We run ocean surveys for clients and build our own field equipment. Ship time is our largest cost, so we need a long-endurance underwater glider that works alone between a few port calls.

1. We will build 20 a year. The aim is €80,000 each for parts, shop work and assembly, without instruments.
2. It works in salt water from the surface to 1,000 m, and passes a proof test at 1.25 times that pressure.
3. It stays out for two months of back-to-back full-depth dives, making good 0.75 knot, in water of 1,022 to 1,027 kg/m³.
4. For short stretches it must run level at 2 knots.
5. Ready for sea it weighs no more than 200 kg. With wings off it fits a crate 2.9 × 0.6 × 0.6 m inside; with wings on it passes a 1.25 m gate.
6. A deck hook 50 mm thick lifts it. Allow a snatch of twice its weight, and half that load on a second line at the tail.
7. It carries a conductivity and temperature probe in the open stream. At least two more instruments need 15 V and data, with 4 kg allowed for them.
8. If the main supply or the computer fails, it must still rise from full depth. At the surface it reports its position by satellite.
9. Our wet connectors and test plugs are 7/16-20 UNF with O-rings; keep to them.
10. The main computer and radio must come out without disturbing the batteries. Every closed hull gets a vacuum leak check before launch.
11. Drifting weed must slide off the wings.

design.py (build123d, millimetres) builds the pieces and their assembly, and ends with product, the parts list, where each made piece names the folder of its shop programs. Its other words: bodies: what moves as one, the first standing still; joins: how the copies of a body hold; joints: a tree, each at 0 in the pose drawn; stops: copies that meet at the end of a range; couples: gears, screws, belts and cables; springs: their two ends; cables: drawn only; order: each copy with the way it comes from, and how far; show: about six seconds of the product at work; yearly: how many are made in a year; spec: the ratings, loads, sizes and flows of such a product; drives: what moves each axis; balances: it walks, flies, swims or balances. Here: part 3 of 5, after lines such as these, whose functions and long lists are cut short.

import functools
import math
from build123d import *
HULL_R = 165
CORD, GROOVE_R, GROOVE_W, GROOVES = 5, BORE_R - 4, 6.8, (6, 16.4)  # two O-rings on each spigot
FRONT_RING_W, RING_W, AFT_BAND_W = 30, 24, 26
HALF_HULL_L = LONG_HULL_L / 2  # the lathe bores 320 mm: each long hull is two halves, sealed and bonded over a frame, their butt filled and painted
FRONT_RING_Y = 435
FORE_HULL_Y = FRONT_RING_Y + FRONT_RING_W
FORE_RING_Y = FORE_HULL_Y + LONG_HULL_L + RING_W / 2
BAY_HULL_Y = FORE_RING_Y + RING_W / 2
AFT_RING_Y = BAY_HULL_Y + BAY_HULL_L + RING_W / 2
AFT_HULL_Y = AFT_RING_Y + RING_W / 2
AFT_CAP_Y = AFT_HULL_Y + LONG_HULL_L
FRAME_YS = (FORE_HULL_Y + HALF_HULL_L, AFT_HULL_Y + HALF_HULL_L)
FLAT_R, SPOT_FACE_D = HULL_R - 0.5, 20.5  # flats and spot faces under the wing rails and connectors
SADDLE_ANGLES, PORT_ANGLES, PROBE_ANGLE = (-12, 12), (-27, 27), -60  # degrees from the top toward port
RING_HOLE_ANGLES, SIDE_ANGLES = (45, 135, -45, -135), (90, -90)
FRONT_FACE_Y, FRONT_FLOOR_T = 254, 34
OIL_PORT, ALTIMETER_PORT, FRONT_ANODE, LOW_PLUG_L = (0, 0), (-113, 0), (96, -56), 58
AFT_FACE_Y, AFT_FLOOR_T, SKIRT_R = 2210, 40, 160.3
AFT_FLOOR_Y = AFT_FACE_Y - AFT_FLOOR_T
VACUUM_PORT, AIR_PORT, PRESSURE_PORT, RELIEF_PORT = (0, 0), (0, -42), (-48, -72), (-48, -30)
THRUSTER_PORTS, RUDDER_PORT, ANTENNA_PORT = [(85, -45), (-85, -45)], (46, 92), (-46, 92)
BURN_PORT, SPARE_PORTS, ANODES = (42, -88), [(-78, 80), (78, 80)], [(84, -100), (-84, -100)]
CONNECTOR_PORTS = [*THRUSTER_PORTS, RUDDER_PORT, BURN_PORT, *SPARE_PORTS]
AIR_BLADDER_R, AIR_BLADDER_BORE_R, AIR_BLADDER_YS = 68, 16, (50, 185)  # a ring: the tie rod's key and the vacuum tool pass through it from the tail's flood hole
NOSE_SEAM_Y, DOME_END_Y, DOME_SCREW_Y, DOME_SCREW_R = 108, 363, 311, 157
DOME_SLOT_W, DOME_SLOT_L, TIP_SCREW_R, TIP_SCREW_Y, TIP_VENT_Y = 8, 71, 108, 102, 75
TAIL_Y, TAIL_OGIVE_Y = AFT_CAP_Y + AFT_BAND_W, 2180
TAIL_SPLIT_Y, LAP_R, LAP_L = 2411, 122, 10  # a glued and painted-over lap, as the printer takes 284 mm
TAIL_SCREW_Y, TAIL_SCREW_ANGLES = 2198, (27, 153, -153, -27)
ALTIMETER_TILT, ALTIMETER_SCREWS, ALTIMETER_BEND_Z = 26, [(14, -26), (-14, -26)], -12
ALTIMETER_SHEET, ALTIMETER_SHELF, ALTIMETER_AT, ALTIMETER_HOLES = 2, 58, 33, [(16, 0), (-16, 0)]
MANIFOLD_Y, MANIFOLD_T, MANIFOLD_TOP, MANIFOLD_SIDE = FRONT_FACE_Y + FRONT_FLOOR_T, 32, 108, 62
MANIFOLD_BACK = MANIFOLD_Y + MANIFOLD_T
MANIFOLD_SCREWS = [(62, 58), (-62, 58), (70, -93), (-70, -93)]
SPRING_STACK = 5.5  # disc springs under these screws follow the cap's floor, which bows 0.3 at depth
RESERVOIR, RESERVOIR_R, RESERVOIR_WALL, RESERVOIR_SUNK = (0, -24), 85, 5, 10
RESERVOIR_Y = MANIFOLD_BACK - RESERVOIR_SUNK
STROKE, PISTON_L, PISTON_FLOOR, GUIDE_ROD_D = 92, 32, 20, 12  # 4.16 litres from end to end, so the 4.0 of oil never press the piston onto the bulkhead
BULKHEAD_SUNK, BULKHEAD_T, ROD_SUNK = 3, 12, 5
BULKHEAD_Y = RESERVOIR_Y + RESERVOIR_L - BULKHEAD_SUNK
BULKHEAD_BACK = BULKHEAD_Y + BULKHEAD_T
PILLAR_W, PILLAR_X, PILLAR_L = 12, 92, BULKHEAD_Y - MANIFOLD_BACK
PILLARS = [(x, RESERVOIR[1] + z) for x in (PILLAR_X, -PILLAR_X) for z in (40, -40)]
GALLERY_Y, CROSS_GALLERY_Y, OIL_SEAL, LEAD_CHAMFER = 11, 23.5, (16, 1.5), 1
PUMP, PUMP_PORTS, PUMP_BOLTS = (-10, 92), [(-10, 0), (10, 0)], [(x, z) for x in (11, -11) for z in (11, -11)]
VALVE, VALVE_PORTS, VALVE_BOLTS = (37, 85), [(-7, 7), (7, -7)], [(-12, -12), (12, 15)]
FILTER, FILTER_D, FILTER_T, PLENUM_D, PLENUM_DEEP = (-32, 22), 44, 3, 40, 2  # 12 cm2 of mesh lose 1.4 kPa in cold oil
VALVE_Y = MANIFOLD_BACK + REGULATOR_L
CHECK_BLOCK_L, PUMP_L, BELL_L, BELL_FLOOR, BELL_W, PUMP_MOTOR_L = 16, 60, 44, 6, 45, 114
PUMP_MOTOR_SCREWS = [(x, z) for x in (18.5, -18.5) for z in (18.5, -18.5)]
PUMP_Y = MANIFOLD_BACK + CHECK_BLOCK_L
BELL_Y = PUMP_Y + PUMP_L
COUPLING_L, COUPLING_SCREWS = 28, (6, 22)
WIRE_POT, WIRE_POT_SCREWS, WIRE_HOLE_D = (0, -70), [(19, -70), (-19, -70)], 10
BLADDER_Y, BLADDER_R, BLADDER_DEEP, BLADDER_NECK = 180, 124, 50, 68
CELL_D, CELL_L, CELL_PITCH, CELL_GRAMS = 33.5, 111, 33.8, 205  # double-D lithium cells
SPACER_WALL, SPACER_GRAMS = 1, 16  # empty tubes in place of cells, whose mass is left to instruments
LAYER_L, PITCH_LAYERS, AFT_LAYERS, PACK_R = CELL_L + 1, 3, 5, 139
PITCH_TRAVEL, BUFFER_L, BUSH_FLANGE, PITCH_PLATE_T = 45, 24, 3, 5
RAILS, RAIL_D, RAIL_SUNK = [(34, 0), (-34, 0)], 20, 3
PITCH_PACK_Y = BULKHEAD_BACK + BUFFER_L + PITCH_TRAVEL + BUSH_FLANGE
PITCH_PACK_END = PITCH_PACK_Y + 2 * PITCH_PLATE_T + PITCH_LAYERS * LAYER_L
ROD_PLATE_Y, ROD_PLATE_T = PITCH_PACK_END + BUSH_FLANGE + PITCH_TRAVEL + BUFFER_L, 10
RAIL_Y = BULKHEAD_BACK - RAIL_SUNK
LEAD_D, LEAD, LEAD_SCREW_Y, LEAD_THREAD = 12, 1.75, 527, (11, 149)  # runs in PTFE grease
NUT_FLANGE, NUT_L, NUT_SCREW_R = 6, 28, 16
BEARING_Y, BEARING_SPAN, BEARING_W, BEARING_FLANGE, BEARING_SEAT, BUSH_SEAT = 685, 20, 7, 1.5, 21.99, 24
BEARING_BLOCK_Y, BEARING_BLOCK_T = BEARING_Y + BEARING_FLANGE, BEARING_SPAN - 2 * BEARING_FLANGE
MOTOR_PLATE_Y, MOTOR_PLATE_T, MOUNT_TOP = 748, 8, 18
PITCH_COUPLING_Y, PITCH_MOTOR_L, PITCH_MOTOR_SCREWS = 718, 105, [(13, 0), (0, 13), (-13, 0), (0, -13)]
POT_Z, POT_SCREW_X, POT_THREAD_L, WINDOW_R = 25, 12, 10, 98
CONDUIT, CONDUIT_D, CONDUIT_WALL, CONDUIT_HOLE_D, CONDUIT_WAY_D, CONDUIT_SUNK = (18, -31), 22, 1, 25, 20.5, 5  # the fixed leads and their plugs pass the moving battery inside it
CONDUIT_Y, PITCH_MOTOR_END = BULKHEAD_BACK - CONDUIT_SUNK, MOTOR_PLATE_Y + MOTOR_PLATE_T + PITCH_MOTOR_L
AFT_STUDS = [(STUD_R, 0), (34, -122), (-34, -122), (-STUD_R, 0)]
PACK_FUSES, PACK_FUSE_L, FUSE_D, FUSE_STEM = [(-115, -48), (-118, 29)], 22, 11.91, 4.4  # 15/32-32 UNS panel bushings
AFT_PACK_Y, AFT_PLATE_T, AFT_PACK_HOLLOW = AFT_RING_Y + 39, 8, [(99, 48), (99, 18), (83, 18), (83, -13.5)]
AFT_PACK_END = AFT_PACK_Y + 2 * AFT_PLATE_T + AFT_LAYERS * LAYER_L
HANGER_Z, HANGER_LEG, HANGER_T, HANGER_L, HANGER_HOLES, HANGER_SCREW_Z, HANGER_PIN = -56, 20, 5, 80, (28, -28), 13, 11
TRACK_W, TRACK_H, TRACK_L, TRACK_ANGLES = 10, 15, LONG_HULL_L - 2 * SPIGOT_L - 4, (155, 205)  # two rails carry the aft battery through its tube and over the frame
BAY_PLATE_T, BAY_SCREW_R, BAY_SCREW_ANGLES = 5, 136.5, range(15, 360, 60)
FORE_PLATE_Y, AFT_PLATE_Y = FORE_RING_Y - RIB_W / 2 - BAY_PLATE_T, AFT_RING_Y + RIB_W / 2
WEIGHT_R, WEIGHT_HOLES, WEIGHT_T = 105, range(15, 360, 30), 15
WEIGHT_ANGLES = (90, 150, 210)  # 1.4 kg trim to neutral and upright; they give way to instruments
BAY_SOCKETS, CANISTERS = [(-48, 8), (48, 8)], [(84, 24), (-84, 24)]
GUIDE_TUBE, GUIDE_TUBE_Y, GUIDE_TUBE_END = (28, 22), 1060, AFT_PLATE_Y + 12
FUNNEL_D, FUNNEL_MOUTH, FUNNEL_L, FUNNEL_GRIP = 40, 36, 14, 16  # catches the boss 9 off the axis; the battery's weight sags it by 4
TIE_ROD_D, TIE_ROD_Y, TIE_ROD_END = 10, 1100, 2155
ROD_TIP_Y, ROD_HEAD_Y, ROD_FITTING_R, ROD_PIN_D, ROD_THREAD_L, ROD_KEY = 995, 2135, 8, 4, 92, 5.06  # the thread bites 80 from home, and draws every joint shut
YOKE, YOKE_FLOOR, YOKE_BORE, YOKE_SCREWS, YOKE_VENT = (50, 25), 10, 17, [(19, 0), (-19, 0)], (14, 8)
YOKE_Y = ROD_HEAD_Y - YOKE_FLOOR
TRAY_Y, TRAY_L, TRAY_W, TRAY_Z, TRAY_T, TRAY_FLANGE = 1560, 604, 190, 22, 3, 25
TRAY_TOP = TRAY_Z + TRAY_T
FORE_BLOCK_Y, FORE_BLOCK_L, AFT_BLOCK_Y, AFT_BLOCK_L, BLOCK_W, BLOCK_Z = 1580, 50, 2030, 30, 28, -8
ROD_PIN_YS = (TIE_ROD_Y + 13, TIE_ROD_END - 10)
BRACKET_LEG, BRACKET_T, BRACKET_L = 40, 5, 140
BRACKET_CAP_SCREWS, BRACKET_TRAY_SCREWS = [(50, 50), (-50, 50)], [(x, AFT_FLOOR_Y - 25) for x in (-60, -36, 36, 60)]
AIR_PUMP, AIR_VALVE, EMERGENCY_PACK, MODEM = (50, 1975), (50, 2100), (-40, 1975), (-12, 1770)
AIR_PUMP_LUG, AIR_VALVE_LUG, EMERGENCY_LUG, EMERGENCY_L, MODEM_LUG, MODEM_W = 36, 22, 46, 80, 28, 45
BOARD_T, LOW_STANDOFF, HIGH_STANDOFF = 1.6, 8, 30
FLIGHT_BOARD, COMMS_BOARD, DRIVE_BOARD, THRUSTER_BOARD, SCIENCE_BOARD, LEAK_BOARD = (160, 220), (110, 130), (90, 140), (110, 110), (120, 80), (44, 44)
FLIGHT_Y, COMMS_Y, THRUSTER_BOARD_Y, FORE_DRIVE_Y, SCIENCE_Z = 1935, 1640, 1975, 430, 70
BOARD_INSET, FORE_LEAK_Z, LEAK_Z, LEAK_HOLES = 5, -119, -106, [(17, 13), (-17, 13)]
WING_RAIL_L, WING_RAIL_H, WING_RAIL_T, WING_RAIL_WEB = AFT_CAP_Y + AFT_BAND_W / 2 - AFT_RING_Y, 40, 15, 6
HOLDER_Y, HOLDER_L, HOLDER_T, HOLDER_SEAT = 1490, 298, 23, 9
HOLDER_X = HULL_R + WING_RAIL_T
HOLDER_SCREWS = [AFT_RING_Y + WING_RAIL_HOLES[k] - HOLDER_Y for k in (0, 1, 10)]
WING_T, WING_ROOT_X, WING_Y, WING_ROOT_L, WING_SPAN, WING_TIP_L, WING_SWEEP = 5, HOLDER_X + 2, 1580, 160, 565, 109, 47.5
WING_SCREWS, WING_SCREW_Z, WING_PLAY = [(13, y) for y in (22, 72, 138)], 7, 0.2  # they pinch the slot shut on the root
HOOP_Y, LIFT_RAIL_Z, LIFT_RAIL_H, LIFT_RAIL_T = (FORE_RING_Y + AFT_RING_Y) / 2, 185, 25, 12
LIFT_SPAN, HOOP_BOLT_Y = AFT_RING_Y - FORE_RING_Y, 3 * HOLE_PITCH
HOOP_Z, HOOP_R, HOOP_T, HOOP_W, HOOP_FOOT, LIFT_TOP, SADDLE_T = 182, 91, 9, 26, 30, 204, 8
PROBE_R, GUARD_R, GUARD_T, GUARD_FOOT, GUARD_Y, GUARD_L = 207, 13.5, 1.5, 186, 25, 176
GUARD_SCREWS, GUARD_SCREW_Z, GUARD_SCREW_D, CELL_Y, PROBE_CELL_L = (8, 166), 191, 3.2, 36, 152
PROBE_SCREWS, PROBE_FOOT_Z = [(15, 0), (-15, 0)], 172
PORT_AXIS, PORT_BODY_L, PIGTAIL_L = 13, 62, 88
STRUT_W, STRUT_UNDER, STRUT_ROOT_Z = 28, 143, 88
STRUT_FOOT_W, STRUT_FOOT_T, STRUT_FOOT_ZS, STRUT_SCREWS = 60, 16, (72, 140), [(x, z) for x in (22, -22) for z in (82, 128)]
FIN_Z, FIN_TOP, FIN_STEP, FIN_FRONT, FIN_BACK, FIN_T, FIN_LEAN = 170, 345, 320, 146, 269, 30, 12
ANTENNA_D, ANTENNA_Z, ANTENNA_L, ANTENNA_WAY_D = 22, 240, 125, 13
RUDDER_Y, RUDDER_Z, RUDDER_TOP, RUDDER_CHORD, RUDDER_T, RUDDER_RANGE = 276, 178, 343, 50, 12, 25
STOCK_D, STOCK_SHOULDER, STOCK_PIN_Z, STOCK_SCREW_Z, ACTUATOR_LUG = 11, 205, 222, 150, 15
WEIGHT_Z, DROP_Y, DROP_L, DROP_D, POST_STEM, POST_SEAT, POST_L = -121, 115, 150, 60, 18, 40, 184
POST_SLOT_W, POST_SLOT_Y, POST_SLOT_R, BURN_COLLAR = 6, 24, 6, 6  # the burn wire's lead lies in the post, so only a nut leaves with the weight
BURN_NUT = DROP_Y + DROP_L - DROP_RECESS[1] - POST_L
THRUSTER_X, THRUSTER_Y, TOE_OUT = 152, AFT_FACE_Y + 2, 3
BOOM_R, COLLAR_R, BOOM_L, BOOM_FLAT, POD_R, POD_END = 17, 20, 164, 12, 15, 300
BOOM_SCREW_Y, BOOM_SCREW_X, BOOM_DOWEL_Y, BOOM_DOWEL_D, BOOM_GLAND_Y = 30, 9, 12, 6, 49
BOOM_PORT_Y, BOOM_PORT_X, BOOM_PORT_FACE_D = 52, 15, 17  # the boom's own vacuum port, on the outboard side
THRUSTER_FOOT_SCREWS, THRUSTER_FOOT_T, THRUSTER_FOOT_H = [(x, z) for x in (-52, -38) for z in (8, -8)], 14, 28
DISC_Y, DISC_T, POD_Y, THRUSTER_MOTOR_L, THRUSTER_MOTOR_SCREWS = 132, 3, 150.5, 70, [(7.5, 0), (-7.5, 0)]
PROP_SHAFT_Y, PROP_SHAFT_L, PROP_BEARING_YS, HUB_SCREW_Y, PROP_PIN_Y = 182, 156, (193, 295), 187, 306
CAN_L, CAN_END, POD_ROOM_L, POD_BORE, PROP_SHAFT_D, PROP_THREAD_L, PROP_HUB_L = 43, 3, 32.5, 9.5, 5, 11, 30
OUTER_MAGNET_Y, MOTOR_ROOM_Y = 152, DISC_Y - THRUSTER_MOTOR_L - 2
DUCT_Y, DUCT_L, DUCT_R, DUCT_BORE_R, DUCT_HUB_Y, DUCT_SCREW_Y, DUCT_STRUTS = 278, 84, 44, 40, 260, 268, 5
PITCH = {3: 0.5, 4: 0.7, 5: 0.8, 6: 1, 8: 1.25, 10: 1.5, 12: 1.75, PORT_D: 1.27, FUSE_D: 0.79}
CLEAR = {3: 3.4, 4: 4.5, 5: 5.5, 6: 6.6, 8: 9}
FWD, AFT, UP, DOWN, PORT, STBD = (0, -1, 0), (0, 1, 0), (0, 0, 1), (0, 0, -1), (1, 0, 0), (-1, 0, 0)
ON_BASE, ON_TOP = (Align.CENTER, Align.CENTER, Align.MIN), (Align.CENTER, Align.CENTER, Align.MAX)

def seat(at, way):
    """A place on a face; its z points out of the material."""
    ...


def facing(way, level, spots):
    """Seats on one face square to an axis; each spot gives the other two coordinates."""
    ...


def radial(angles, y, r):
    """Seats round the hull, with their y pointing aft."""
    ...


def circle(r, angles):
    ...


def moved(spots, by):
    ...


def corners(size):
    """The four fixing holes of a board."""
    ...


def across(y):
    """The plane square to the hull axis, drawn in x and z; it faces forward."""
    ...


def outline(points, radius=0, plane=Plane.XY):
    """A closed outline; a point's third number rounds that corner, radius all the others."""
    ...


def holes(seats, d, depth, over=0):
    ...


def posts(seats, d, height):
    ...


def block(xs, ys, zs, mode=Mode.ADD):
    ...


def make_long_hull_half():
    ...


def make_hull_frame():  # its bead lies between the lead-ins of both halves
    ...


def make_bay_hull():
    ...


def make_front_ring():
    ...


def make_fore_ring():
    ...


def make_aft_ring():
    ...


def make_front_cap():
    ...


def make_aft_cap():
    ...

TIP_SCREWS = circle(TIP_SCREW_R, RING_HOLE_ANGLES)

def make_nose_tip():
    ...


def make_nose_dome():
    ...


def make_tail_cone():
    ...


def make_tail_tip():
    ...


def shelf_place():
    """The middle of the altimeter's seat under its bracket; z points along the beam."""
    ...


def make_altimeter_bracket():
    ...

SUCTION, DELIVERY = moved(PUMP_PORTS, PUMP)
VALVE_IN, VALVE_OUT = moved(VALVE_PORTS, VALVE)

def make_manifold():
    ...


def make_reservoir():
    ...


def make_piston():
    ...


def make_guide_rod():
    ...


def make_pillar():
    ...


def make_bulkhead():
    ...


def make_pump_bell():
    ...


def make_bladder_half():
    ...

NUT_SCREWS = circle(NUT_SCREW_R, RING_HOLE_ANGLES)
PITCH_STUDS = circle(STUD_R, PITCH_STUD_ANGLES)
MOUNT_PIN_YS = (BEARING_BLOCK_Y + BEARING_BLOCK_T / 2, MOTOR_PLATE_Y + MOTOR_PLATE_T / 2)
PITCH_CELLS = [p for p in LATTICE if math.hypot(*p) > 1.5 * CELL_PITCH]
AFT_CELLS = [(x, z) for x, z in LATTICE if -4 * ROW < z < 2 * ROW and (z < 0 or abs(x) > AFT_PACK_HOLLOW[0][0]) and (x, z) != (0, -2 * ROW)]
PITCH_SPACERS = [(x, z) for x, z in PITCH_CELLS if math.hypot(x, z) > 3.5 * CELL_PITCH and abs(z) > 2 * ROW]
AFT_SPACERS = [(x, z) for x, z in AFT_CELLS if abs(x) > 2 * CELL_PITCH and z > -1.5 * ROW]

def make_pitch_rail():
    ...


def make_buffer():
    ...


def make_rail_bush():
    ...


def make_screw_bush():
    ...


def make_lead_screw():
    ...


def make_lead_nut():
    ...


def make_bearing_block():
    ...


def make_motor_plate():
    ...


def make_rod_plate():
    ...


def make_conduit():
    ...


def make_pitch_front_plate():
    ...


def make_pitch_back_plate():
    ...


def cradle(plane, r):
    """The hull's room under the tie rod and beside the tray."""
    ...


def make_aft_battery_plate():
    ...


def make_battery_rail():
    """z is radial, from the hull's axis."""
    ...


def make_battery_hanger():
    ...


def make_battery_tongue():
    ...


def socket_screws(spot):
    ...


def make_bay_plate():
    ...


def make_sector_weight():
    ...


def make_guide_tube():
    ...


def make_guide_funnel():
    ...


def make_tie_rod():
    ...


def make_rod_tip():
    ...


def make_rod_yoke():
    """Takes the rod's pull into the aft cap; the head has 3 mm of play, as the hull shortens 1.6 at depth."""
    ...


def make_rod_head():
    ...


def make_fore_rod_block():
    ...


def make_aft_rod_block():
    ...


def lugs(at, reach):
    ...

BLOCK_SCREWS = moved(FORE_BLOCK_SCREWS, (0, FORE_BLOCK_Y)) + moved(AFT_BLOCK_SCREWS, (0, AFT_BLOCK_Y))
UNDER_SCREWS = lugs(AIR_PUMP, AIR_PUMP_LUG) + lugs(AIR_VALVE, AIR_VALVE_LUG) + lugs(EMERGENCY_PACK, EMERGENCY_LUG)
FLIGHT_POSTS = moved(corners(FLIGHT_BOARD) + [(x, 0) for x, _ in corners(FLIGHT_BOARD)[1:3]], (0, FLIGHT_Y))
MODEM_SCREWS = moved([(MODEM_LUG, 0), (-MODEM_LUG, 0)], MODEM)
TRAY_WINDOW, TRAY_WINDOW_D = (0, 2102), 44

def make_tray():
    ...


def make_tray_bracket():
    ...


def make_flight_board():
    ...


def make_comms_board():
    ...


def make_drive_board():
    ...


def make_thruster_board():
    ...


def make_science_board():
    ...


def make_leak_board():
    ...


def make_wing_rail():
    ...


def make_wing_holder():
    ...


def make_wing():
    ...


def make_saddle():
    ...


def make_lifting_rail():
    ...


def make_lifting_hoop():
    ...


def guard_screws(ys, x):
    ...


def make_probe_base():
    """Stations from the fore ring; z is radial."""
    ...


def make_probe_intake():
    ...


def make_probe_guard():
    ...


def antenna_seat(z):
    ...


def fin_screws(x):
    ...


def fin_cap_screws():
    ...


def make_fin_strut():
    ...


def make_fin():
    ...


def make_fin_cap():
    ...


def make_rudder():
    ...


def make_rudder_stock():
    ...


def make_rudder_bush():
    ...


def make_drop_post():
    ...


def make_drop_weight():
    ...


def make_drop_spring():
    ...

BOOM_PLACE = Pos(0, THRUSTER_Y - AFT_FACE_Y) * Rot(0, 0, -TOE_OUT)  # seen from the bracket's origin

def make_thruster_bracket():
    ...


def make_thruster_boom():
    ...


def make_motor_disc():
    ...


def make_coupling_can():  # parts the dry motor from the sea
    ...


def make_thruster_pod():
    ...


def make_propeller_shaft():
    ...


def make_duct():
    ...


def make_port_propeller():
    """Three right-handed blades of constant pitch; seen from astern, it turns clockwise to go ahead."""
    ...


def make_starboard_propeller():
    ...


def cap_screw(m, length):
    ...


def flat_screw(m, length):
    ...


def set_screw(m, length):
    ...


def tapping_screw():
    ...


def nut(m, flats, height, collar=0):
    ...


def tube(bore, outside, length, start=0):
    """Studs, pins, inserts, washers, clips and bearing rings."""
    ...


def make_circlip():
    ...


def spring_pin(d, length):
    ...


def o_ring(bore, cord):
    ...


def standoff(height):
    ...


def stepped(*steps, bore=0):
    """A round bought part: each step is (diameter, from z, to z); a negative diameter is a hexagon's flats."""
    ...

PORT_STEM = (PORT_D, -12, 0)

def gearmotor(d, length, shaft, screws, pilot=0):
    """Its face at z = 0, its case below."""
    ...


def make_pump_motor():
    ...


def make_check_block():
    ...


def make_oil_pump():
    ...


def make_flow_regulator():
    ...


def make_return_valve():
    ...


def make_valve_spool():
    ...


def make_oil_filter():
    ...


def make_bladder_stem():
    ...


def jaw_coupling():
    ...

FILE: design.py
@functools.cache
def lugged(w, length, h, reach, m):
    """A boxed unit on z = 0 with a lug at each end."""
    with BuildPart() as unit:
        Box(w, length, h, align=ON_BASE)
        fillet(unit.edges().filter_by(Axis.Y), min(w, h) / 5)
        Box(12, 2 * reach + 10, 3, align=ON_BASE)
        holes([Pos(*spot, 3) for spot in lugs((0, 0), reach)], CLEAR[m], 3)
    return unit.part


def make_linear_pot():
    with BuildPart() as pot:
        block((-7, 7), (0, 125), (0, 14))
        block((-17, 17), (0, MOUNT_PIN_YS[1] - BEARING_BLOCK_Y + 5), (0, 2))
        holes(facing(FWD, 0, [(0, POT_Z - MOUNT_TOP)]), 4.2, 122)
        holes(facing(UP, 2, [(x, y - BEARING_BLOCK_Y) for x, y in zip((POT_SCREW_X, -POT_SCREW_X), MOUNT_PIN_YS)]), CLEAR[3], 2)
    return pot.part


def cell_layer(cells, board, spacers=()):
    """Cells welded in strings between two boards, with a fuse and a diode in each string."""
    with BuildPart() as layer:
        with Locations((0, 0, 0), (0, LAYER_L - 0.5, 0)):
            add(extrude(board, amount=0.5, dir=AFT, mode=Mode.PRIVATE))
        posts(facing(AFT, 0.5, cells), CELL_D, CELL_L)
        if spacers:
            holes(facing(AFT, CELL_L + 0.5, spacers), CELL_D - 2 * SPACER_WALL, CELL_L, over=1)
    return layer.part


def make_pitch_cells(spacers=()):
    with BuildSketch(across(0)) as board:
        Circle(PACK_R)
        Circle(51, mode=Mode.SUBTRACT)
        with Locations(*PITCH_STUDS):
            Circle(CLEAR[6] / 2, mode=Mode.SUBTRACT)
    return cell_layer(PITCH_CELLS, board.sketch, spacers)


def make_aft_cells(spacers=()):
    return cell_layer(AFT_CELLS, cradle(across(0), PACK_R), spacers)


def make_bay_socket():
    with BuildPart() as socket:
        with BuildSketch():
            SlotOverall(44, 24, rotation=90)
        extrude(amount=3)
        posts([Pos(0, 0, -16)], 20, 36)
        holes([Pos(*spot, 3) for spot in socket_screws((0, 0))], CLEAR[3], 3)
    return socket.part


def make_altimeter():
    with BuildPart() as transducer:
        Cylinder(24, 34, align=ON_BASE)
        fillet(transducer.edges().sort_by(Axis.Z)[-1], 4)
        holes([seat((*spot, 0), DOWN) for spot in ALTIMETER_HOLES], 4, 10)
    return transducer.part


def make_air_bladder():
    def section(inset):
        (front, back), a, b = AIR_BLADDER_YS, AIR_BLADDER_BORE_R + inset, AIR_BLADDER_R - inset
        return outline([(a, front + inset), (b, front + inset), (b, back - inset), (a, back - inset)], 20 - inset, Plane.XZ.offset(-AIR_PORT[1]))

    ring = Axis((0, AIR_PORT[1], 0), UP)
    with BuildPart() as bladder:
        add(stepped(PORT_STEM, (-16, 0, 6), (10, 6, AIR_BLADDER_YS[0] + 1)))
        revolve(section(0), axis=ring)
        revolve(section(1), axis=ring, mode=Mode.SUBTRACT)
        holes([Pos(0, 0, AIR_BLADDER_YS[0] + 3)], 5, 66)
    return bladder.part


def make_altimeter_connector():
    with BuildPart() as connector:  # with its plug
        add(stepped(PORT_STEM, (20, 0, 15)))
        posts(facing(AFT, 0, [(0, 8)]), 13, LOW_PLUG_L)
    return connector.part


def make_port_connector():
    with BuildPart() as connector:
        add(stepped(PORT_STEM, (20, 0, 1.6)))
        with Locations((0, 2, 1.5)):
            Box(24, 30, 23, align=ON_BASE)
        chamfer(connector.edges().filter_by(Axis.Y).group_by(Axis.Z)[-1], 2)
        posts(facing(AFT, 17, [(0, PORT_AXIS)]), 22, PORT_BODY_L - 17)
        holes(facing(AFT, PORT_BODY_L, [(0, PORT_AXIS)]), 6.96, 10)
    return connector.part


def make_plug_cap():
    with BuildPart() as cap:
        add(stepped((12, -6, 9), (8, 9, 12)))
        holes([seat((0, 0, -6), DOWN)], 6.96, 6)
    return cap.part


def make_antenna():
    with BuildPart() as antenna:
        Cylinder(ANTENNA_D / 2, ANTENNA_L, align=ON_BASE)
        fillet(antenna.edges().sort_by(Axis.Z)[-1], 9)
    return antenna.part


def make_rudder_actuator():
    with BuildPart() as case:
        Cylinder(11, 40, align=ON_TOP)
        fillet(case.edges().sort_by(Axis.Z)[0], 5)
        with BuildSketch():
            SlotOverall(2 * ACTUATOR_LUG + 10, 22, rotation=90)
        extrude(amount=-3)
        holes([Pos(*spot) for spot in lugs((0, 0), ACTUATOR_LUG)], CLEAR[3], 3)
        holes([Pos()], 5.1, 12.5)
    return case.part


def make_inner_magnets():
    with BuildPart() as rotor:
        add(stepped((10, 0, 12), (18, 12, 36), bore=4.02))
        holes([seat((5, 0, 5), PORT)], 3, 5)
    return rotor.part


def make_outer_magnets():
    screw = HUB_SCREW_Y - OUTER_MAGNET_Y
    with BuildPart() as rotor:
        add(stepped((29, 0, 30), (13, 30, 39), (8, 39, 41), bore=5))
        holes([Pos(0, 0, 27)], 22, 27)
        holes([seat((-6.5, 0, screw), STBD)], 3, 6.5)
    return rotor.part


# ================================================================ places
HULL = Pos(0, 0, HULL_R)
FLIP, ROLL = Rot(0, 0, 180), Rot(0, 180, 0)
SIDES = (Pos(), ROLL)
BRACKETS = [side * Pos(THRUSTER_X, AFT_FACE_Y) for side in SIDES]
BOOMS = [bracket * BOOM_PLACE for bracket in BRACKETS]
TAIL = Pos(0, AFT_FACE_Y)
PROBE = Rot(0, PROBE_ANGLE, 0) * Pos(0, FORE_RING_Y)
RUDDER = TAIL * Pos(0, RUDDER_Y)
HOLDERS = [side * Pos(HOLDER_X, HOLDER_Y) for side in SIDES]
WING_BOLTS = [(side * (WING_ROOT_X + x), WING_Y + y) for side in (1, -1) for x, y in WING_SCREWS]
BAND_PORTS = radial(PORT_ANGLES, AFT_RING_Y, FLAT_R) + radial(PORT_ANGLES, AFT_CAP_Y + AFT_BAND_W / 2, FLAT_R)
SPIGOTS = [(FRONT_RING_Y, -1), (FORE_HULL_Y, 1), (BAY_HULL_Y - RING_W, -1), (BAY_HULL_Y, 1), (AFT_HULL_Y - RING_W, -1), (AFT_HULL_Y, 1), (AFT_CAP_Y, -1)]
HULL_SEALS = [y + way * (start + GROOVE_W / 2) for y, way in SPIGOTS for start in GROOVES] + [y + way * (GROOVES[1] + GROOVE_W / 2) for y in FRAME_YS for way in (-1, 1)]
PISTON_Y = RESERVOIR_Y + STROKE
PUMP_MOTOR = facing(AFT, BELL_Y + BELL_L, [PUMP])[0] * ROLL
PITCH_MOTOR = seat((0, MOTOR_PLATE_Y + MOTOR_PLATE_T, 0), FWD)
PITCH_BEARINGS = [seat((0, BEARING_Y, 0), AFT), seat((0, BEARING_Y + BEARING_SPAN, 0), FWD)]
ALTIMETER = Pos(0, NOSE_SEAM_Y) * shelf_place()
FORE_DRIVE = Location(Plane((-PILLAR_X - PILLAR_W / 2 - LOW_STANDOFF, FORE_DRIVE_Y, RESERVOIR[1]), x_dir=UP, z_dir=STBD))
AFT_DRIVE, COMMS = (Pos(0, y, TRAY_TOP + LOW_STANDOFF) for y in (THRUSTER_BOARD_Y, COMMS_Y))
FLIGHT = Pos(0, FLIGHT_Y, TRAY_TOP + HIGH_STANDOFF) * FLIP  # its power sockets lie aft, where the open joint shows them
SCIENCE = seat((0, FORE_PLATE_Y + BAY_PLATE_T + LOW_STANDOFF, SCIENCE_Z), AFT)
LEAKS = [seat((0, BULKHEAD_BACK + LOW_STANDOFF, FORE_LEAK_Z), AFT) * FLIP, seat((0, AFT_FLOOR_Y - LOW_STANDOFF, LEAK_Z), FWD)]
LOW_BOARDS = [(FORE_DRIVE, corners(DRIVE_BOARD)), (LEAKS[0], LEAK_HOLES), (SCIENCE, corners(SCIENCE_BOARD)), (COMMS, corners(COMMS_BOARD)), (AFT_DRIVE, corners(THRUSTER_BOARD)), (LEAKS[1], LEAK_HOLES)]
BOARD_HOLES = [board * Pos(*spot) for board, spots in LOW_BOARDS for spot in spots]
SOCKETS = facing(FWD, FORE_PLATE_Y, BAY_SOCKETS) + facing(AFT, AFT_PLATE_Y + BAY_PLATE_T, BAY_SOCKETS)
WEIGHTS = radial(WEIGHT_ANGLES, FORE_PLATE_Y + BAY_PLATE_T, 0)
FUSES = facing(AFT, PITCH_PACK_END, PACK_FUSES[:1]) + facing(AFT, AFT_PACK_END, PACK_FUSES[1:])
RAIL_BUSHES = [Pos(x, PITCH_PACK_Y, z) for x, z in RAILS] + [Pos(x, PITCH_PACK_END, z) * FLIP for x, z in RAILS]


def fitted(part, places):
    return [HULL * place * part for place in places]


def within(frames, places):
    return [frame * place for frame in frames for place in places]


def along(y, spot=(0, 0)):
    """The place of a piece that is built round y."""
    return Pos(spot[0], y, spot[1])


def aftward(*ys, spot=(0, 0)):
    """Seats for parts that are built round z."""
    return [seat((spot[0], y, spot[1]), AFT) for y in ys]


def coupling_screws(y, spot=(0, 0)):
    return facing(UP, spot[1] + 9, [(spot[0], y + at) for at in COUPLING_SCREWS])


if __name__ == "__main__":
    assembly = Compound(children=[
        # pressure hull
        HULL * along(FRONT_FACE_Y) * make_front_cap(),  # Front cap-1
        HULL * along(FRONT_RING_Y + FRONT_RING_W / 2) * make_front_ring(),  # Front ring-1
        *fitted(make_long_hull_half(), [along(y + start) for y in FRAME_YS for start in (-HALF_HULL_L, 0)]),  # Long hull half
        *fitted(make_hull_frame(), [along(y) for y in FRAME_YS]),  # Hull frame
        HULL * along(FORE_RING_Y) * make_fore_ring(),  # Fore bay ring-1
        HULL * along(BAY_HULL_Y) * make_bay_hull(),  # Bay hull-1
        HULL * along(AFT_RING_Y) * make_aft_ring(),  # Aft bay ring-1
        HULL * along(AFT_CAP_Y) * make_aft_cap(),  # Aft cap-1
        *fitted(o_ring(2 * GROOVE_R, CORD), aftward(*HULL_SEALS)),  # Hull O-ring
        *fitted(make_port_connector(), BAND_PORTS),  # Band connector
        *fitted(tube(0, 7, PIGTAIL_L + 10, -10), within(BAND_PORTS, facing(AFT, PORT_BODY_L, [(0, PORT_AXIS)]))),  # Dummy plug
        *fitted(make_plug_cap(), within(BAND_PORTS, facing(AFT, PORT_BODY_L + PIGTAIL_L, [(0, PORT_AXIS)]))),  # Dummy plug cap
        # nose
        HULL * along(NOSE_SEAM_Y) * make_nose_dome(),  # Nose dome-1
        HULL * make_nose_tip(),  # Nose tip-1
        *fitted(tube(6.4, 12, 1.6), radial(SIDE_ANGLES, DOME_SCREW_Y, DOME_SCREW_R)),  # Dome washer
        *fitted(cap_screw(6, 16), radial(SIDE_ANGLES, DOME_SCREW_Y, DOME_SCREW_R + 1.6)),  # Dome screw
        *fitted(tube(4, 5, 6, -6), facing(FWD, NOSE_SEAM_Y, TIP_SCREWS + ALTIMETER_SCREWS)),  # Insert
        *fitted(cap_screw(4, 12), facing(FWD, TIP_SCREW_Y, TIP_SCREWS)),  # Tip screw
        HULL * along(NOSE_SEAM_Y) * make_altimeter_bracket(),  # Altimeter bracket-1
        HULL * ALTIMETER * make_altimeter(),  # Altimeter-1
        *fitted(cap_screw(4, 8), facing(FWD, NOSE_SEAM_Y - ALTIMETER_SHEET, ALTIMETER_SCREWS) + [ALTIMETER * Pos(*spot, -ALTIMETER_SHEET) * ROLL for spot in ALTIMETER_HOLES]),  # Altimeter screw
        *fitted(stepped((6, -8, 0), (13, 0, 13)), facing(FWD, FRONT_FACE_Y, [FRONT_ANODE])),  # Nose anode
        *fitted(make_bladder_half(), [along(BLADDER_Y, OIL_PORT), along(BLADDER_Y, OIL_PORT) * FLIP]),  # Oil bladder half
        *fitted(make_bladder_stem(), facing(FWD, FRONT_FACE_Y, [OIL_PORT])),  # Bladder stem
        *fitted(stepped((14.2, -16, 0), (20, 0, 3)), facing(FWD, BLADDER_Y - BLADDER_NECK, [OIL_PORT])),  # Bleed plug
        *fitted(tube(19.6, 21.2, 7, -3.5), aftward(BLADDER_Y + BLADDER_NECK - 7, BLADDER_Y - BLADDER_NECK + 7, spot=OIL_PORT)),  # Bladder clip
        *fitted(make_altimeter_connector(), facing(FWD, FRONT_FACE_Y, [ALTIMETER_PORT])),  # Altimeter connector
        # buoyancy engine
        HULL * along(MANIFOLD_Y) * make_manifold(),  # Manifold-1
        *fitted(o_ring(12, 2), aftward(MANIFOLD_Y + 0.75, spot=OIL_PORT)),  # Manifold O-ring
        *fitted(tube(6.4, 14, SPRING_STACK), facing(AFT, MANIFOLD_BACK, MANIFOLD_SCREWS)),  # Disc spring stack
        *fitted(cap_screw(6, 50), facing(AFT, MANIFOLD_BACK + SPRING_STACK, MANIFOLD_SCREWS)),  # Manifold screw
        *fitted(stepped((10, -10, 0), (-14, 0, 4)), facing(UP, MANIFOLD_TOP, [(VALVE_OUT[0], MANIFOLD_Y + GALLERY_Y)])),  # Gallery plug M10
        *fitted(stepped((10, -10, 0), (-14, 0, 6), (12, 6, 14)), facing(UP, MANIFOLD_TOP, [(SUCTION[0], MANIFOLD_Y + GALLERY_Y)])),  # Reservoir relief valve
        *fitted(stepped((12, -12, 0), (-16, 0, 5)), facing(UP, MANIFOLD_TOP, [(DELIVERY[0], MANIFOLD_Y + GALLERY_Y)])),  # Gallery plug M12
        *fitted(stepped((8, -8, 0), (-10, 0, 4)), facing(PORT, MANIFOLD_SIDE, [(MANIFOLD_Y + CROSS_GALLERY_Y, DELIVERY[1])])),  # Gallery plug M8
        *fitted(make_oil_filter(), facing(AFT, RESERVOIR_Y, [FILTER])),  # Oil filter
        *fitted(make_check_block(), facing(AFT, MANIFOLD_BACK, [PUMP])),  # Check valve block
        *fitted(make_oil_pump(), facing(AFT, PUMP_Y, [PUMP])),  # Oil pump
        *fitted(stepped((18, 9.8, 39.7), (6, 39.7, PUMP_L + 23)), facing(AFT, PUMP_Y, [PUMP])),  # Oil pump rotor
        HULL * along(BELL_Y, PUMP) * make_pump_bell(),  # Pump bell-1
        *fitted(cap_screw(4, 90), facing(AFT, BELL_Y + BELL_FLOOR, moved(PUMP_BOLTS, PUMP))),  # Pump screw
        HULL * PUMP_MOTOR * make_pump_motor(),  # Pump motor-1
        HULL * PUMP_MOTOR * tube(0, 6, 29, -12),  # Pump motor shaft-1
        *fitted(cap_screw(3, 10), facing(AFT, BELL_Y + BELL_L + 4, moved(PUMP_MOTOR_SCREWS, PUMP))),  # Pump motor screw
        *fitted(jaw_coupling(), aftward(BELL_Y + BELL_FLOOR + 5, spot=PUMP) + aftward(PITCH_COUPLING_Y)),  # Jaw coupling
        *fitted(set_screw(4, 6), coupling_screws(BELL_Y + BELL_FLOOR + 5, PUMP) + coupling_screws(PITCH_COUPLING_Y)),  # Coupling screw
        *fitted(make_flow_regulator(), facing(AFT, MANIFOLD_BACK, [VALVE])),  # Flow regulator
        *fitted(make_return_valve(), facing(AFT, VALVE_Y, [VALVE])),  # Return valve
        *fitted(make_valve_spool(), facing(AFT, VALVE_Y, [VALVE])),  # Return valve spool
        *fitted(cap_screw(4, 55), facing(AFT, VALVE_Y + 26, moved(VALVE_BOLTS, VALVE))),  # Valve screw
        HULL * along(RESERVOIR_Y, RESERVOIR) * make_reservoir(),  # Reservoir cylinder-1

        *fitted(o_ring(177, 2), aftward(RESERVOIR_Y + 4.85, spot=RESERVOIR)),  # Reservoir O-ring
        HULL * along(PISTON_Y, RESERVOIR) * make_piston(),  # Reservoir piston-1
        *fitted(o_ring(164, 3.5), aftward(PISTON_Y + 8.4, spot=RESERVOIR)),  # Piston O-ring
        *fitted(o_ring(11.5, 2), aftward(PISTON_Y + 9.35, spot=RESERVOIR)),  # Guide rod O-ring
        *fitted(stepped((4, -8, 0), (-7, 0, 3), (4, 3, 8)), facing(AFT, PISTON_Y + PISTON_FLOOR, [WIRE_POT])),  # Wire anchor
        HULL * along(RESERVOIR_Y - 8, RESERVOIR) * make_guide_rod(),  # Guide rod-1
        *fitted(make_pillar(), [along(MANIFOLD_BACK, spot) for spot in PILLARS]),  # Pillar
        *fitted(cap_screw(6, 35), facing(FWD, MANIFOLD_Y + 7, PILLARS)),  # Pillar screw
        HULL * along(BULKHEAD_Y) * make_bulkhead(),  # Bulkhead-1
        *fitted(cap_screw(6, 25), facing(AFT, BULKHEAD_BACK, PILLARS)),  # Bulkhead screw
        *fitted(lugged(26, 26, 20, WIRE_POT_SCREWS[0][0], 3), [seat((WIRE_POT[0], BULKHEAD_BACK, WIRE_POT[1]), AFT) * Rot(0, 0, 90)]),  # Oil volume potentiometer
        *fitted(cap_screw(3, 10), facing(AFT, BULKHEAD_BACK + 3, WIRE_POT_SCREWS)),  # Oil potentiometer screw
        # pitch drive
        *fitted(make_pitch_rail(), [along(RAIL_Y, spot) for spot in RAILS]),  # Pitch rail
        *fitted(cap_screw(6, 20), facing(FWD, BULKHEAD_Y + BULKHEAD_SUNK, RAILS) + facing(AFT, ROD_PLATE_Y + ROD_PLATE_T, RAILS)),  # Pitch rail screw
        *fitted(make_buffer(), [along(y, spot) for y in (BULKHEAD_BACK, ROD_PLATE_Y - BUFFER_L) for spot in RAILS]),  # Stop buffer
        HULL * along(BULKHEAD_BACK) * FLIP * make_screw_bush(),  # Lead screw bush-1
        HULL * along(LEAD_SCREW_Y) * make_lead_screw(),  # Lead screw-1
        HULL * along(PITCH_PACK_Y) * make_lead_nut(),  # Lead nut-1
        *fitted(cap_screw(4, 10), facing(FWD, PITCH_PACK_Y - NUT_FLANGE, NUT_SCREWS)),  # Lead nut screw
        HULL * along(BEARING_BLOCK_Y) * make_bearing_block(),  # Pitch bearing block-1
        *fitted(stepped((25, 0, BEARING_FLANGE), (22, BEARING_FLANGE, BEARING_W), bore=12.6), PITCH_BEARINGS),  # Thrust bearing outer ring
        *fitted(tube(8, 12.5, BEARING_W), PITCH_BEARINGS),  # Thrust bearing inner ring
        *fitted(nut(8, 13, 6.8, 2.4), aftward(BEARING_Y + BEARING_SPAN)),  # Bearing lock nut
        HULL * along(MOTOR_PLATE_Y) * make_motor_plate(),  # Pitch motor plate-1
        HULL * PITCH_MOTOR * gearmotor(32, PITCH_MOTOR_L, 6, tuple(PITCH_MOTOR_SCREWS), 16),  # Pitch motor-1
        HULL * PITCH_MOTOR * tube(0, 6, 34, -12),  # Pitch motor shaft-1
        *fitted(cap_screw(3, 12), facing(FWD, MOTOR_PLATE_Y, PITCH_MOTOR_SCREWS)),  # Pitch motor screw
        *fitted(spring_pin(4, 26), facing(UP, 0, [(x, y) for y in MOUNT_PIN_YS for x, _ in RAILS])),  # Mount pin
        HULL * along(BEARING_BLOCK_Y, (0, MOUNT_TOP)) * make_linear_pot(),  # Pitch potentiometer-1
        *fitted(tube(0, 4, 145), aftward(PITCH_PACK_Y, spot=(0, POT_Z))),  # Pitch potentiometer rod
        *fitted(nut(4, 7, 3.2), aftward(PITCH_PACK_Y + PITCH_PLATE_T, spot=(0, POT_Z))),  # Pitch potentiometer nut
        *fitted(cap_screw(3, 6), facing(UP, MOUNT_TOP + 2, zip((POT_SCREW_X, -POT_SCREW_X), MOUNT_PIN_YS))),  # Pitch potentiometer screw
        HULL * along(ROD_PLATE_Y) * make_rod_plate(),  # Tie rod plate-1
        HULL * along(CONDUIT_Y, CONDUIT) * make_conduit(),  # Harness conduit-1
        # batteries
        HULL * along(PITCH_PACK_Y) * make_pitch_front_plate(),  # Pitch battery front plate-1
        HULL * along(PITCH_PACK_END - PITCH_PLATE_T) * make_pitch_back_plate(),  # Pitch battery back plate-1
        *fitted(make_rail_bush(), RAIL_BUSHES),  # Rail bush
        *fitted(make_circlip(), within(RAIL_BUSHES, aftward(PITCH_PLATE_T + 0.05))),  # Rail bush circlip
        *fitted(stepped((FUSE_D, -FUSE_STEM, 0), (-16, 0, 5), (15, 5, PACK_FUSE_L)), FUSES),  # Pack fuse
        *fitted(make_pitch_cells(), [along(PITCH_PACK_Y + PITCH_PLATE_T + k * LAYER_L) for k in range(PITCH_LAYERS) if k != PITCH_LAYERS // 2]),  # Pitch battery cells
        HULL * along(PITCH_PACK_Y + PITCH_PLATE_T + PITCH_LAYERS // 2 * LAYER_L) * make_pitch_cells(PITCH_SPACERS),  # Pitch battery light layer-1
        *fitted(tube(0, 6, 362, -362), facing(FWD, PITCH_PACK_Y - 8, PITCH_STUDS)),  # Pitch battery stud
        *fitted(make_battery_rail(), radial(TRACK_ANGLES, FRAME_YS[1], 0)),  # Battery rail
        *fitted(make_aft_battery_plate(), [along(AFT_PACK_Y), along(AFT_PACK_END - AFT_PLATE_T)]),  # Aft battery plate
        *fitted(make_aft_cells(), [along(AFT_PACK_Y + AFT_PLATE_T + k * LAYER_L) for k in range(AFT_LAYERS) if k != AFT_LAYERS // 2]),  # Aft battery cells
        HULL * along(AFT_PACK_Y + AFT_PLATE_T + AFT_LAYERS // 2 * LAYER_L) * make_aft_cells(AFT_SPACERS),  # Aft battery light layer-1
        *fitted(tube(0, 6, 592, -592), facing(FWD, AFT_PACK_Y - 8, AFT_STUDS)),  # Aft battery stud
        *fitted(nut(6, 10, 5.2, 1.8), facing(AFT, PITCH_PACK_END, PITCH_STUDS) + facing(FWD, AFT_PACK_Y, AFT_STUDS) + facing(AFT, AFT_PACK_END, AFT_STUDS) + facing(FWD, PITCH_PACK_Y, PITCH_STUDS)),  # Battery nut
        HULL * along(AFT_PLATE_Y + BAY_PLATE_T, (0, HANGER_Z)) * ROLL * make_battery_hanger(),  # Battery hanger-1
        HULL * along(AFT_PACK_Y, (0, HANGER_Z)) * FLIP * make_battery_tongue(),  # Battery tongue-1
        *fitted(flat_screw(5, 14), facing(AFT, AFT_PACK_Y + AFT_PLATE_T, [(x, HANGER_Z + HANGER_SCREW_Z) for x in HANGER_HOLES])),  # Battery tongue screw
        *fitted(cap_screw(5, 10), facing(UP, HANGER_Z + HANGER_T, [(x / 2, AFT_PACK_Y - HANGER_PIN) for x in HANGER_HOLES])),  # Battery pin screw
        # payload bay
        *fitted(make_bay_plate(), [along(FORE_PLATE_Y), along(AFT_PLATE_Y)]),  # Bay plate
        *fitted(cap_screw(5, 12), facing(FWD, FORE_PLATE_Y, circle(BAY_SCREW_R, BAY_SCREW_ANGLES)) + facing(AFT, AFT_PLATE_Y + BAY_PLATE_T, circle(BAY_SCREW_R, BAY_SCREW_ANGLES))),  # Bay plate screw
        *fitted(cap_screw(5, 10), facing(FWD, AFT_PLATE_Y, [(x, HANGER_Z - HANGER_SCREW_Z) for x in HANGER_HOLES])),  # Battery hanger screw
        *fitted(make_sector_weight(), WEIGHTS),  # Sector weight
        *fitted(cap_screw(5, WEIGHT_T + BAY_PLATE_T), within(WEIGHTS, facing(AFT, WEIGHT_T, circle(WEIGHT_R, (15, -15))))),  # Sector weight screw
        *fitted(make_bay_socket(), SOCKETS),  # Bay socket
        *fitted(cap_screw(3, 8), within(SOCKETS, [Pos(*spot, 3) for spot in socket_screws((0, 0))])),  # Bay socket screw
        *fitted(stepped((5, -5, 0), (30, 0, 70)), facing(FWD, AFT_PLATE_Y, CANISTERS[:1])),  # Desiccant
        *fitted(stepped((5, -5, 0), (22, 0, 30)), facing(FWD, AFT_PLATE_Y, CANISTERS[1:])),  # Hydrogen catalyst
        HULL * along(GUIDE_TUBE_Y) * make_guide_tube(),  # Guide tube-1
        HULL * along(GUIDE_TUBE_Y - FUNNEL_L) * make_guide_funnel(),  # Guide funnel-1
        # tie rod and tray
        HULL * along(TIE_ROD_Y) * make_tie_rod(),  # Tie rod-1
        HULL * along(ROD_TIP_Y) * make_rod_tip(),  # Tie rod tip-1
        HULL * along(ROD_HEAD_Y) * make_rod_head(),  # Tie rod head-1
        HULL * along(YOKE_Y) * make_rod_yoke(),  # Tie rod yoke-1
        *fitted(cap_screw(5, 55), facing(FWD, YOKE_Y, YOKE_SCREWS)),  # Yoke screw
        *fitted(spring_pin(ROD_PIN_D, 16), facing(PORT, 0, [(y, 0) for y in ROD_PIN_YS])),  # Tie rod pin
        HULL * along(FORE_BLOCK_Y) * make_fore_rod_block(),  # Fore rod block-1
        HULL * along(AFT_BLOCK_Y) * make_aft_rod_block(),  # Aft rod block-1
        *fitted(cap_screw(4, 10), facing(UP, TRAY_TOP, BLOCK_SCREWS)),  # Rod block screw
        HULL * along(TRAY_Y, (0, TRAY_Z)) * make_tray(),  # Electronics tray-1
        HULL * along(AFT_FLOOR_Y, (0, TRAY_TOP)) * FLIP * make_tray_bracket(),  # Tray bracket-1
        *fitted(cap_screw(6, 16), facing(FWD, AFT_FLOOR_Y - BRACKET_T, BRACKET_CAP_SCREWS)),  # Tray bracket screw
        *fitted(cap_screw(5, 8), facing(DOWN, TRAY_Z, BRACKET_TRAY_SCREWS)),  # Tray screw
        *fitted(stepped((TRAY_WINDOW_D + 0.1, -5, 0), (48, 0, 1.5), bore=40), facing(UP, TRAY_TOP, [TRAY_WINDOW])),  # Tray grommet
        *fitted(lugged(40, 60, 30, AIR_PUMP_LUG, 3), facing(DOWN, TRAY_Z, [AIR_PUMP])),  # Air pump
        *fitted(lugged(22, 34, 24, AIR_VALVE_LUG, 3), facing(DOWN, TRAY_Z, [AIR_VALVE])),  # Air valve
        *fitted(lugged(54, EMERGENCY_L, 27, EMERGENCY_LUG, 3), facing(DOWN, TRAY_Z, [EMERGENCY_PACK])),  # Emergency battery
        HULL * Pos(*MODEM, TRAY_TOP) * Rot(0, 0, 90) * lugged(MODEM_W, MODEM_W, 20, MODEM_LUG, 3),  # Satellite modem-1
        *fitted(cap_screw(3, 6), facing(DOWN, TRAY_Z - 3, UNDER_SCREWS) + facing(UP, TRAY_TOP + 3, MODEM_SCREWS)),  # Tray unit screw
        # boards
        HULL * FLIGHT * make_flight_board(),  # Flight board-1
        HULL * COMMS * make_comms_board(),  # Communications board-1
        HULL * FORE_DRIVE * make_drive_board(),  # Drive board-1
        HULL * AFT_DRIVE * make_thruster_board(),  # Thruster board-1
        HULL * SCIENCE * make_science_board(),  # Science board-1
        *fitted(make_leak_board(), LEAKS),  # Leak board
        *fitted(standoff(LOW_STANDOFF), [hole * Pos(0, 0, -LOW_STANDOFF) for hole in BOARD_HOLES]),  # Short standoff
        *fitted(standoff(HIGH_STANDOFF), facing(UP, TRAY_TOP, FLIGHT_POSTS)),  # Long standoff
        *fitted(cap_screw(3, 6), [hole * Pos(0, 0, BOARD_T) for hole in BOARD_HOLES] + facing(UP, TRAY_TOP + HIGH_STANDOFF + BOARD_T, FLIGHT_POSTS)),  # Board screw
        # on the aft cap
        *fitted(stepped(PORT_STEM, (-16, 0, 7), (15, 7, 24)), facing(AFT, AFT_FACE_Y, CONNECTOR_PORTS)),  # Bulkhead connector
        *fitted(stepped(PORT_STEM, (-16, 0, 7), (12, 7, 24)), facing(AFT, AFT_FACE_Y, [ANTENNA_PORT])),  # Antenna connector
        *fitted(stepped(PORT_STEM, (-16, 0, 7), (14, 7, 22)), facing(AFT, AFT_FACE_Y, [RELIEF_PORT])),  # Hull relief valve
        *fitted(stepped(PORT_STEM, (16, 0, 3), (-14, 3, 10)), facing(AFT, AFT_FACE_Y, [VACUUM_PORT]) + within(BOOMS, facing(PORT, BOOM_PORT_X, [(BOOM_PORT_Y, 0)]))),  # Vacuum plug
        *fitted(stepped(PORT_STEM, (-22, 0, 8), (20, 8, 42)), facing(FWD, AFT_FLOOR_Y, [PRESSURE_PORT])),  # Pressure sensor
        *fitted(stepped((6, -10, 0), (32, 0, 32)), facing(AFT, AFT_FACE_Y, ANODES)),  # Anode
        *fitted(make_air_bladder(), facing(AFT, AFT_FACE_Y, [AIR_PORT])),  # Air bladder
        HULL * along(AFT_FACE_Y, (0, WEIGHT_Z)) * make_drop_post(),  # Drop weight post-1
        *fitted(make_drop_spring(), aftward(AFT_FACE_Y + POST_SEAT, spot=(0, WEIGHT_Z))),  # Drop weight spring
        HULL * along(AFT_FACE_Y + DROP_Y, (0, WEIGHT_Z)) * make_drop_weight(),  # Drop weight-1
        *fitted(stepped((6, -12, 0), (-17, 0, BURN_COLLAR), (6, BURN_COLLAR, BURN_NUT + 9)), aftward(AFT_FACE_Y + POST_L, spot=(0, WEIGHT_Z))),  # Burn wire bolt
        *fitted(nut(6, 10, 5.2, 1.8), aftward(AFT_FACE_Y + POST_L + BURN_NUT, spot=(0, WEIGHT_Z))),  # Burn wire nut
        HULL * along(TAIL_Y) * make_tail_cone(),  # Tail cone-1
        HULL * along(TAIL_SPLIT_Y) * make_tail_tip(),  # Tail tip-1
        *fitted(flat_screw(4, 12), radial(TAIL_SCREW_ANGLES, TAIL_SCREW_Y, HULL_R - 0.5)),  # Tail cone screw
        # fin and rudder
        HULL * TAIL * make_fin_strut(),  # Fin strut-1
        *fitted(cap_screw(8, 30), facing(AFT, AFT_FACE_Y + STRUT_FOOT_T, STRUT_SCREWS)),  # Fin strut screw
        HULL * TAIL * make_fin(),  # Fin-1
        *fitted(flat_screw(4, 14), within([TAIL], fin_screws(FIN_T / 2 - 0.3))),  # Fin screw
        HULL * TAIL * antenna_seat(ANTENNA_Z) * make_antenna(),  # Antenna-1
        HULL * TAIL * make_fin_cap(),  # Fin cap-1
        *fitted(tapping_screw(), within([TAIL], fin_cap_screws())),  # Fin cap screw
        HULL * RUDDER * make_rudder(),  # Rudder-1
        HULL * RUDDER * make_rudder_stock(),  # Rudder stock-1
        HULL * RUDDER * Pos(0, 0, FIN_Z) * Rot(-90, 0, 0) * make_rudder_bush(),  # Rudder bush-1
        HULL * RUDDER * Pos(0, 0, RUDDER_TOP - 12) * tube(0, 4, 20),  # Rudder pivot pin-1
        HULL * RUDDER * seat((0, 0, STOCK_PIN_Z), PORT) * spring_pin(2, 12),  # Rudder pin-1
        HULL * RUDDER * seat((STOCK_D / 2, 0, STOCK_SCREW_Z), PORT) * set_screw(3, 3),  # Rudder set screw-1
        HULL * RUDDER * Pos(0, 0, STRUT_UNDER) * make_rudder_actuator(),  # Rudder actuator-1
        HULL * RUDDER * Pos(0, 0, STRUT_UNDER) * tube(0, 5, 25, -12),  # Rudder actuator shaft-1
        *fitted(cap_screw(3, 10), within([RUDDER], facing(DOWN, STRUT_UNDER - 3, lugs((0, 0), ACTUATOR_LUG)))),  # Rudder actuator screw
        # thrusters
        *fitted(make_thruster_bracket(), BRACKETS),  # Thruster bracket
        *fitted(cap_screw(5, 25), within(BRACKETS, facing(AFT, THRUSTER_FOOT_T, THRUSTER_FOOT_SCREWS))),  # Thruster bracket screw
        *fitted(make_thruster_boom(), BOOMS),  # Thruster boom
        *fitted(cap_screw(6, 30), within(BOOMS, facing(PORT, BOOM_SCREW_X, [(BOOM_SCREW_Y, 0)]))),  # Boom screw
        *fitted(tube(0, BOOM_DOWEL_D, 20), within(BOOMS, facing(PORT, -BOOM_FLAT - 9, [(BOOM_DOWEL_Y, 0)]))),  # Boom dowel
        *fitted(stepped((8, -6, 0), (-11, 0, 6), (9, 6, 14)), within(BOOMS, facing(STBD, -BOOM_FLAT, [(BOOM_GLAND_Y, 0)]))),  # Boom penetrator
        *fitted(gearmotor(22, THRUSTER_MOTOR_L, 4, tuple(THRUSTER_MOTOR_SCREWS)), within(BOOMS, aftward(DISC_Y))),  # Thruster motor
        *fitted(tube(0, 4, 28, -12), within(BOOMS, aftward(DISC_Y))),  # Thruster motor shaft
        *fitted(make_motor_disc(), within(BOOMS, [along(DISC_Y)])),  # Thruster motor disc
        *fitted(flat_screw(3, 8), within(BOOMS, facing(AFT, DISC_Y + DISC_T - 0.1, THRUSTER_MOTOR_SCREWS))),  # Thruster motor screw
        *fitted(make_inner_magnets(), within(BOOMS, aftward(DISC_Y + 5))),  # Inner magnet rotor
        *fitted(set_screw(3, 3), within(BOOMS, facing(PORT, 5, [(DISC_Y + 10, 0)]))),  # Inner rotor screw
        *fitted(make_coupling_can(), within(BOOMS, [along(DISC_Y + DISC_T)])),  # Coupling can
        *fitted(o_ring(24.5, 2), within(BOOMS, aftward(DISC_Y + DISC_T + 5.35))),  # Can O-ring
        *fitted(make_outer_magnets(), within(BOOMS, aftward(OUTER_MAGNET_Y))),  # Outer magnet rotor
        *fitted(set_screw(3, 4), within(BOOMS, facing(STBD, -6.5, [(HUB_SCREW_Y, 0)]))),  # Magnet rotor screw
        *fitted(make_thruster_pod(), within(BOOMS, [along(POD_Y)])),  # Thruster pod
        *fitted(tube(8.6, 16, 5), within(BOOMS, aftward(PROP_BEARING_YS[0]))),  # Magnet bearing outer ring
        *fitted(tube(5, 8.5, 5), within(BOOMS, aftward(PROP_BEARING_YS[0]))),  # Magnet bearing inner ring
        *fitted(tube(7, 11, 5), within(BOOMS, aftward(PROP_BEARING_YS[1]))),  # Propeller bearing outer ring
        *fitted(tube(5, 6.9, 5), within(BOOMS, aftward(PROP_BEARING_YS[1]))),  # Propeller bearing inner ring
        *fitted(make_propeller_shaft(), within(BOOMS, [along(PROP_SHAFT_Y)])),  # Propeller shaft
        HULL * BOOMS[0] * along(POD_END) * make_port_propeller(),  # Port propeller-1
        HULL * BOOMS[1] * along(POD_END) * make_starboard_propeller(),  # Starboard propeller-1
        *fitted(spring_pin(2, 12), within(BOOMS, facing(PORT, 0, [(PROP_PIN_Y, 0)]))),  # Propeller pin
        *fitted(nut(4, 7, 3.2, 1.8), within(BOOMS, aftward(POD_END + PROP_HUB_L))),  # Propeller nut
        *fitted(make_duct(), [boom * along(DUCT_Y) * side for boom, side in zip(BOOMS, SIDES)]),  # Thruster duct
        *fitted(flat_screw(3, 8), within(BOOMS, radial((0, 180), DUCT_SCREW_Y, POD_R - 0.4))),  # Duct screw
        # wings
        *fitted(make_wing_rail(), within(SIDES, [Pos(HULL_R, AFT_RING_Y)])),  # Wing rail
        *fitted(cap_screw(5, 16), within(SIDES, facing(PORT, HOLDER_X - 8.5, [(AFT_RING_Y + y, 0) for y in (0, WING_RAIL_L)]))),  # Wing rail screw
        *fitted(make_wing_holder(), HOLDERS),  # Wing holder
        *fitted(tube(5.3, 10, 1), within(HOLDERS, facing(PORT, HOLDER_SEAT, [(y, 0) for y in HOLDER_SCREWS]))),  # Wing holder washer
        *fitted(cap_screw(5, 16), within(HOLDERS, facing(PORT, HOLDER_SEAT + 1, [(y, 0) for y in HOLDER_SCREWS]))),  # Wing holder screw
        *fitted(make_wing(), within(SIDES, [Pos(WING_ROOT_X, WING_Y)])),  # Wing
        *fitted(cap_screw(4, 20), facing(UP, WING_SCREW_Z, WING_BOLTS)),  # Wing screw
        *fitted(nut(4, 7, 3.2, 1.8), facing(DOWN, -WING_SCREW_Z, WING_BOLTS)),  # Wing nut
        # lifting hoop and probe
        *fitted(make_saddle(), [along(FORE_RING_Y), along(AFT_RING_Y)]),  # Hoop saddle
        *fitted(flat_screw(6, 25), [place for y in (FORE_RING_Y, AFT_RING_Y) for place in radial(SADDLE_ANGLES, y, HULL_R + SADDLE_T - 0.2)]),  # Saddle screw
        HULL * along(HOOP_Y, (0, LIFT_RAIL_Z)) * make_lifting_rail(),  # Lifting rail-1
        HULL * along(HOOP_Y) * make_lifting_hoop(),  # Lifting hoop-1
        *fitted(flat_screw(6, 25), facing(PORT, HOOP_W / 2 - 0.2, [(HOOP_Y + y, LIFT_RAIL_Z) for y in (-LIFT_SPAN / 2, LIFT_SPAN / 2, -HOOP_BOLT_Y, HOOP_BOLT_Y)])),  # Hoop bolt
        HULL * PROBE * make_probe_base(),  # Probe base-1
        HULL * PROBE * make_probe_intake(),  # Probe intake-1
        HULL * PROBE * along(GUARD_Y) * make_probe_guard(),  # Probe guard-1
        HULL * PROBE * seat((0, CELL_Y, PROBE_R), AFT) * tube(7, 16, PROBE_CELL_L),  # Conductivity and temperature sensor-1
        *fitted(tapping_screw(), within([PROBE], guard_screws(GUARD_SCREWS, GUARD_R))),  # Probe guard screw
        HULL * PROBE * Pos(0, 0, 173) * cap_screw(5, 16),  # Probe intake screw-1
        *fitted(cap_screw(4, 16), within([PROBE], facing(UP, PROBE_FOOT_Z, moved(PROBE_SCREWS, (0, LIFT_SPAN))))),  # Probe base screw
        HULL * PROBE * Pos(0, LIFT_SPAN, FLAT_R) * stepped(PORT_STEM, (-16, 0, 7)),  # Probe penetrator-1
    ])


# ================================================================ product
def copies(name, *numbers):
    return [f"{name}-{k}" for k in numbers]


def run(name, first, last=0):
    """Copies first to last, or 1 to first."""
    return copies(name, *(range(first, last + 1) if last else range(1, first + 1)))


def one(*names):
    return [f"{name}-1" for name in names]


def point(place, x=0, y=0, z=0):
    return [round(v, 2) + 0 for v in (HULL * place * Pos(x, y, z)).position]


def heading(place, way):
    return [round(v, 4) + 0 for v in (place * Pos(*way)).position - place.position]


def put(names, way=None, travel=0, **more):
    return {"put": [names] if isinstance(names, str) else names, **({"from": list(way), "travel": travel} if way else {}), **more}


def put_each(names, seats, travel):
    return [put(name, heading(place, UP), travel) for name, place in zip(names, seats)]


def group(name, *steps):
    return {"group": name, "steps": list(steps)}


def sealed(name, piece, rings, *steps):
    """A piece with its O-rings."""
    return group(name, put(piece), put(rings, in_place="opened"), *steps)  # stretched or folded into their grooves


def board_steps(board, first, last, way):
    return [put(run("Short standoff", first, last), way, 20), put(board, way, 20), put(run("Board screw", first, last), way, 20)]


def made(folder, material, finish, *threads):
    return {"folder": folder, "material": material, "finish": finish, **({"threads": list(threads)} if threads else {})}


def unit(name, grams, finish, *threads, **more):
    return {"bought": name, "grams": grams, "finish": finish, **({"threads": list(threads)} if threads else {}), **more}


def standard(name):
    return {"bought": name, "material": STAINLESS, "finish": "stainless steel"}


def thread(male, d, start, end, pitch=0):
    return {"male": male, "d": d, "pitch": pitch or PITCH[d], "from": list(start), "to": list(end)}
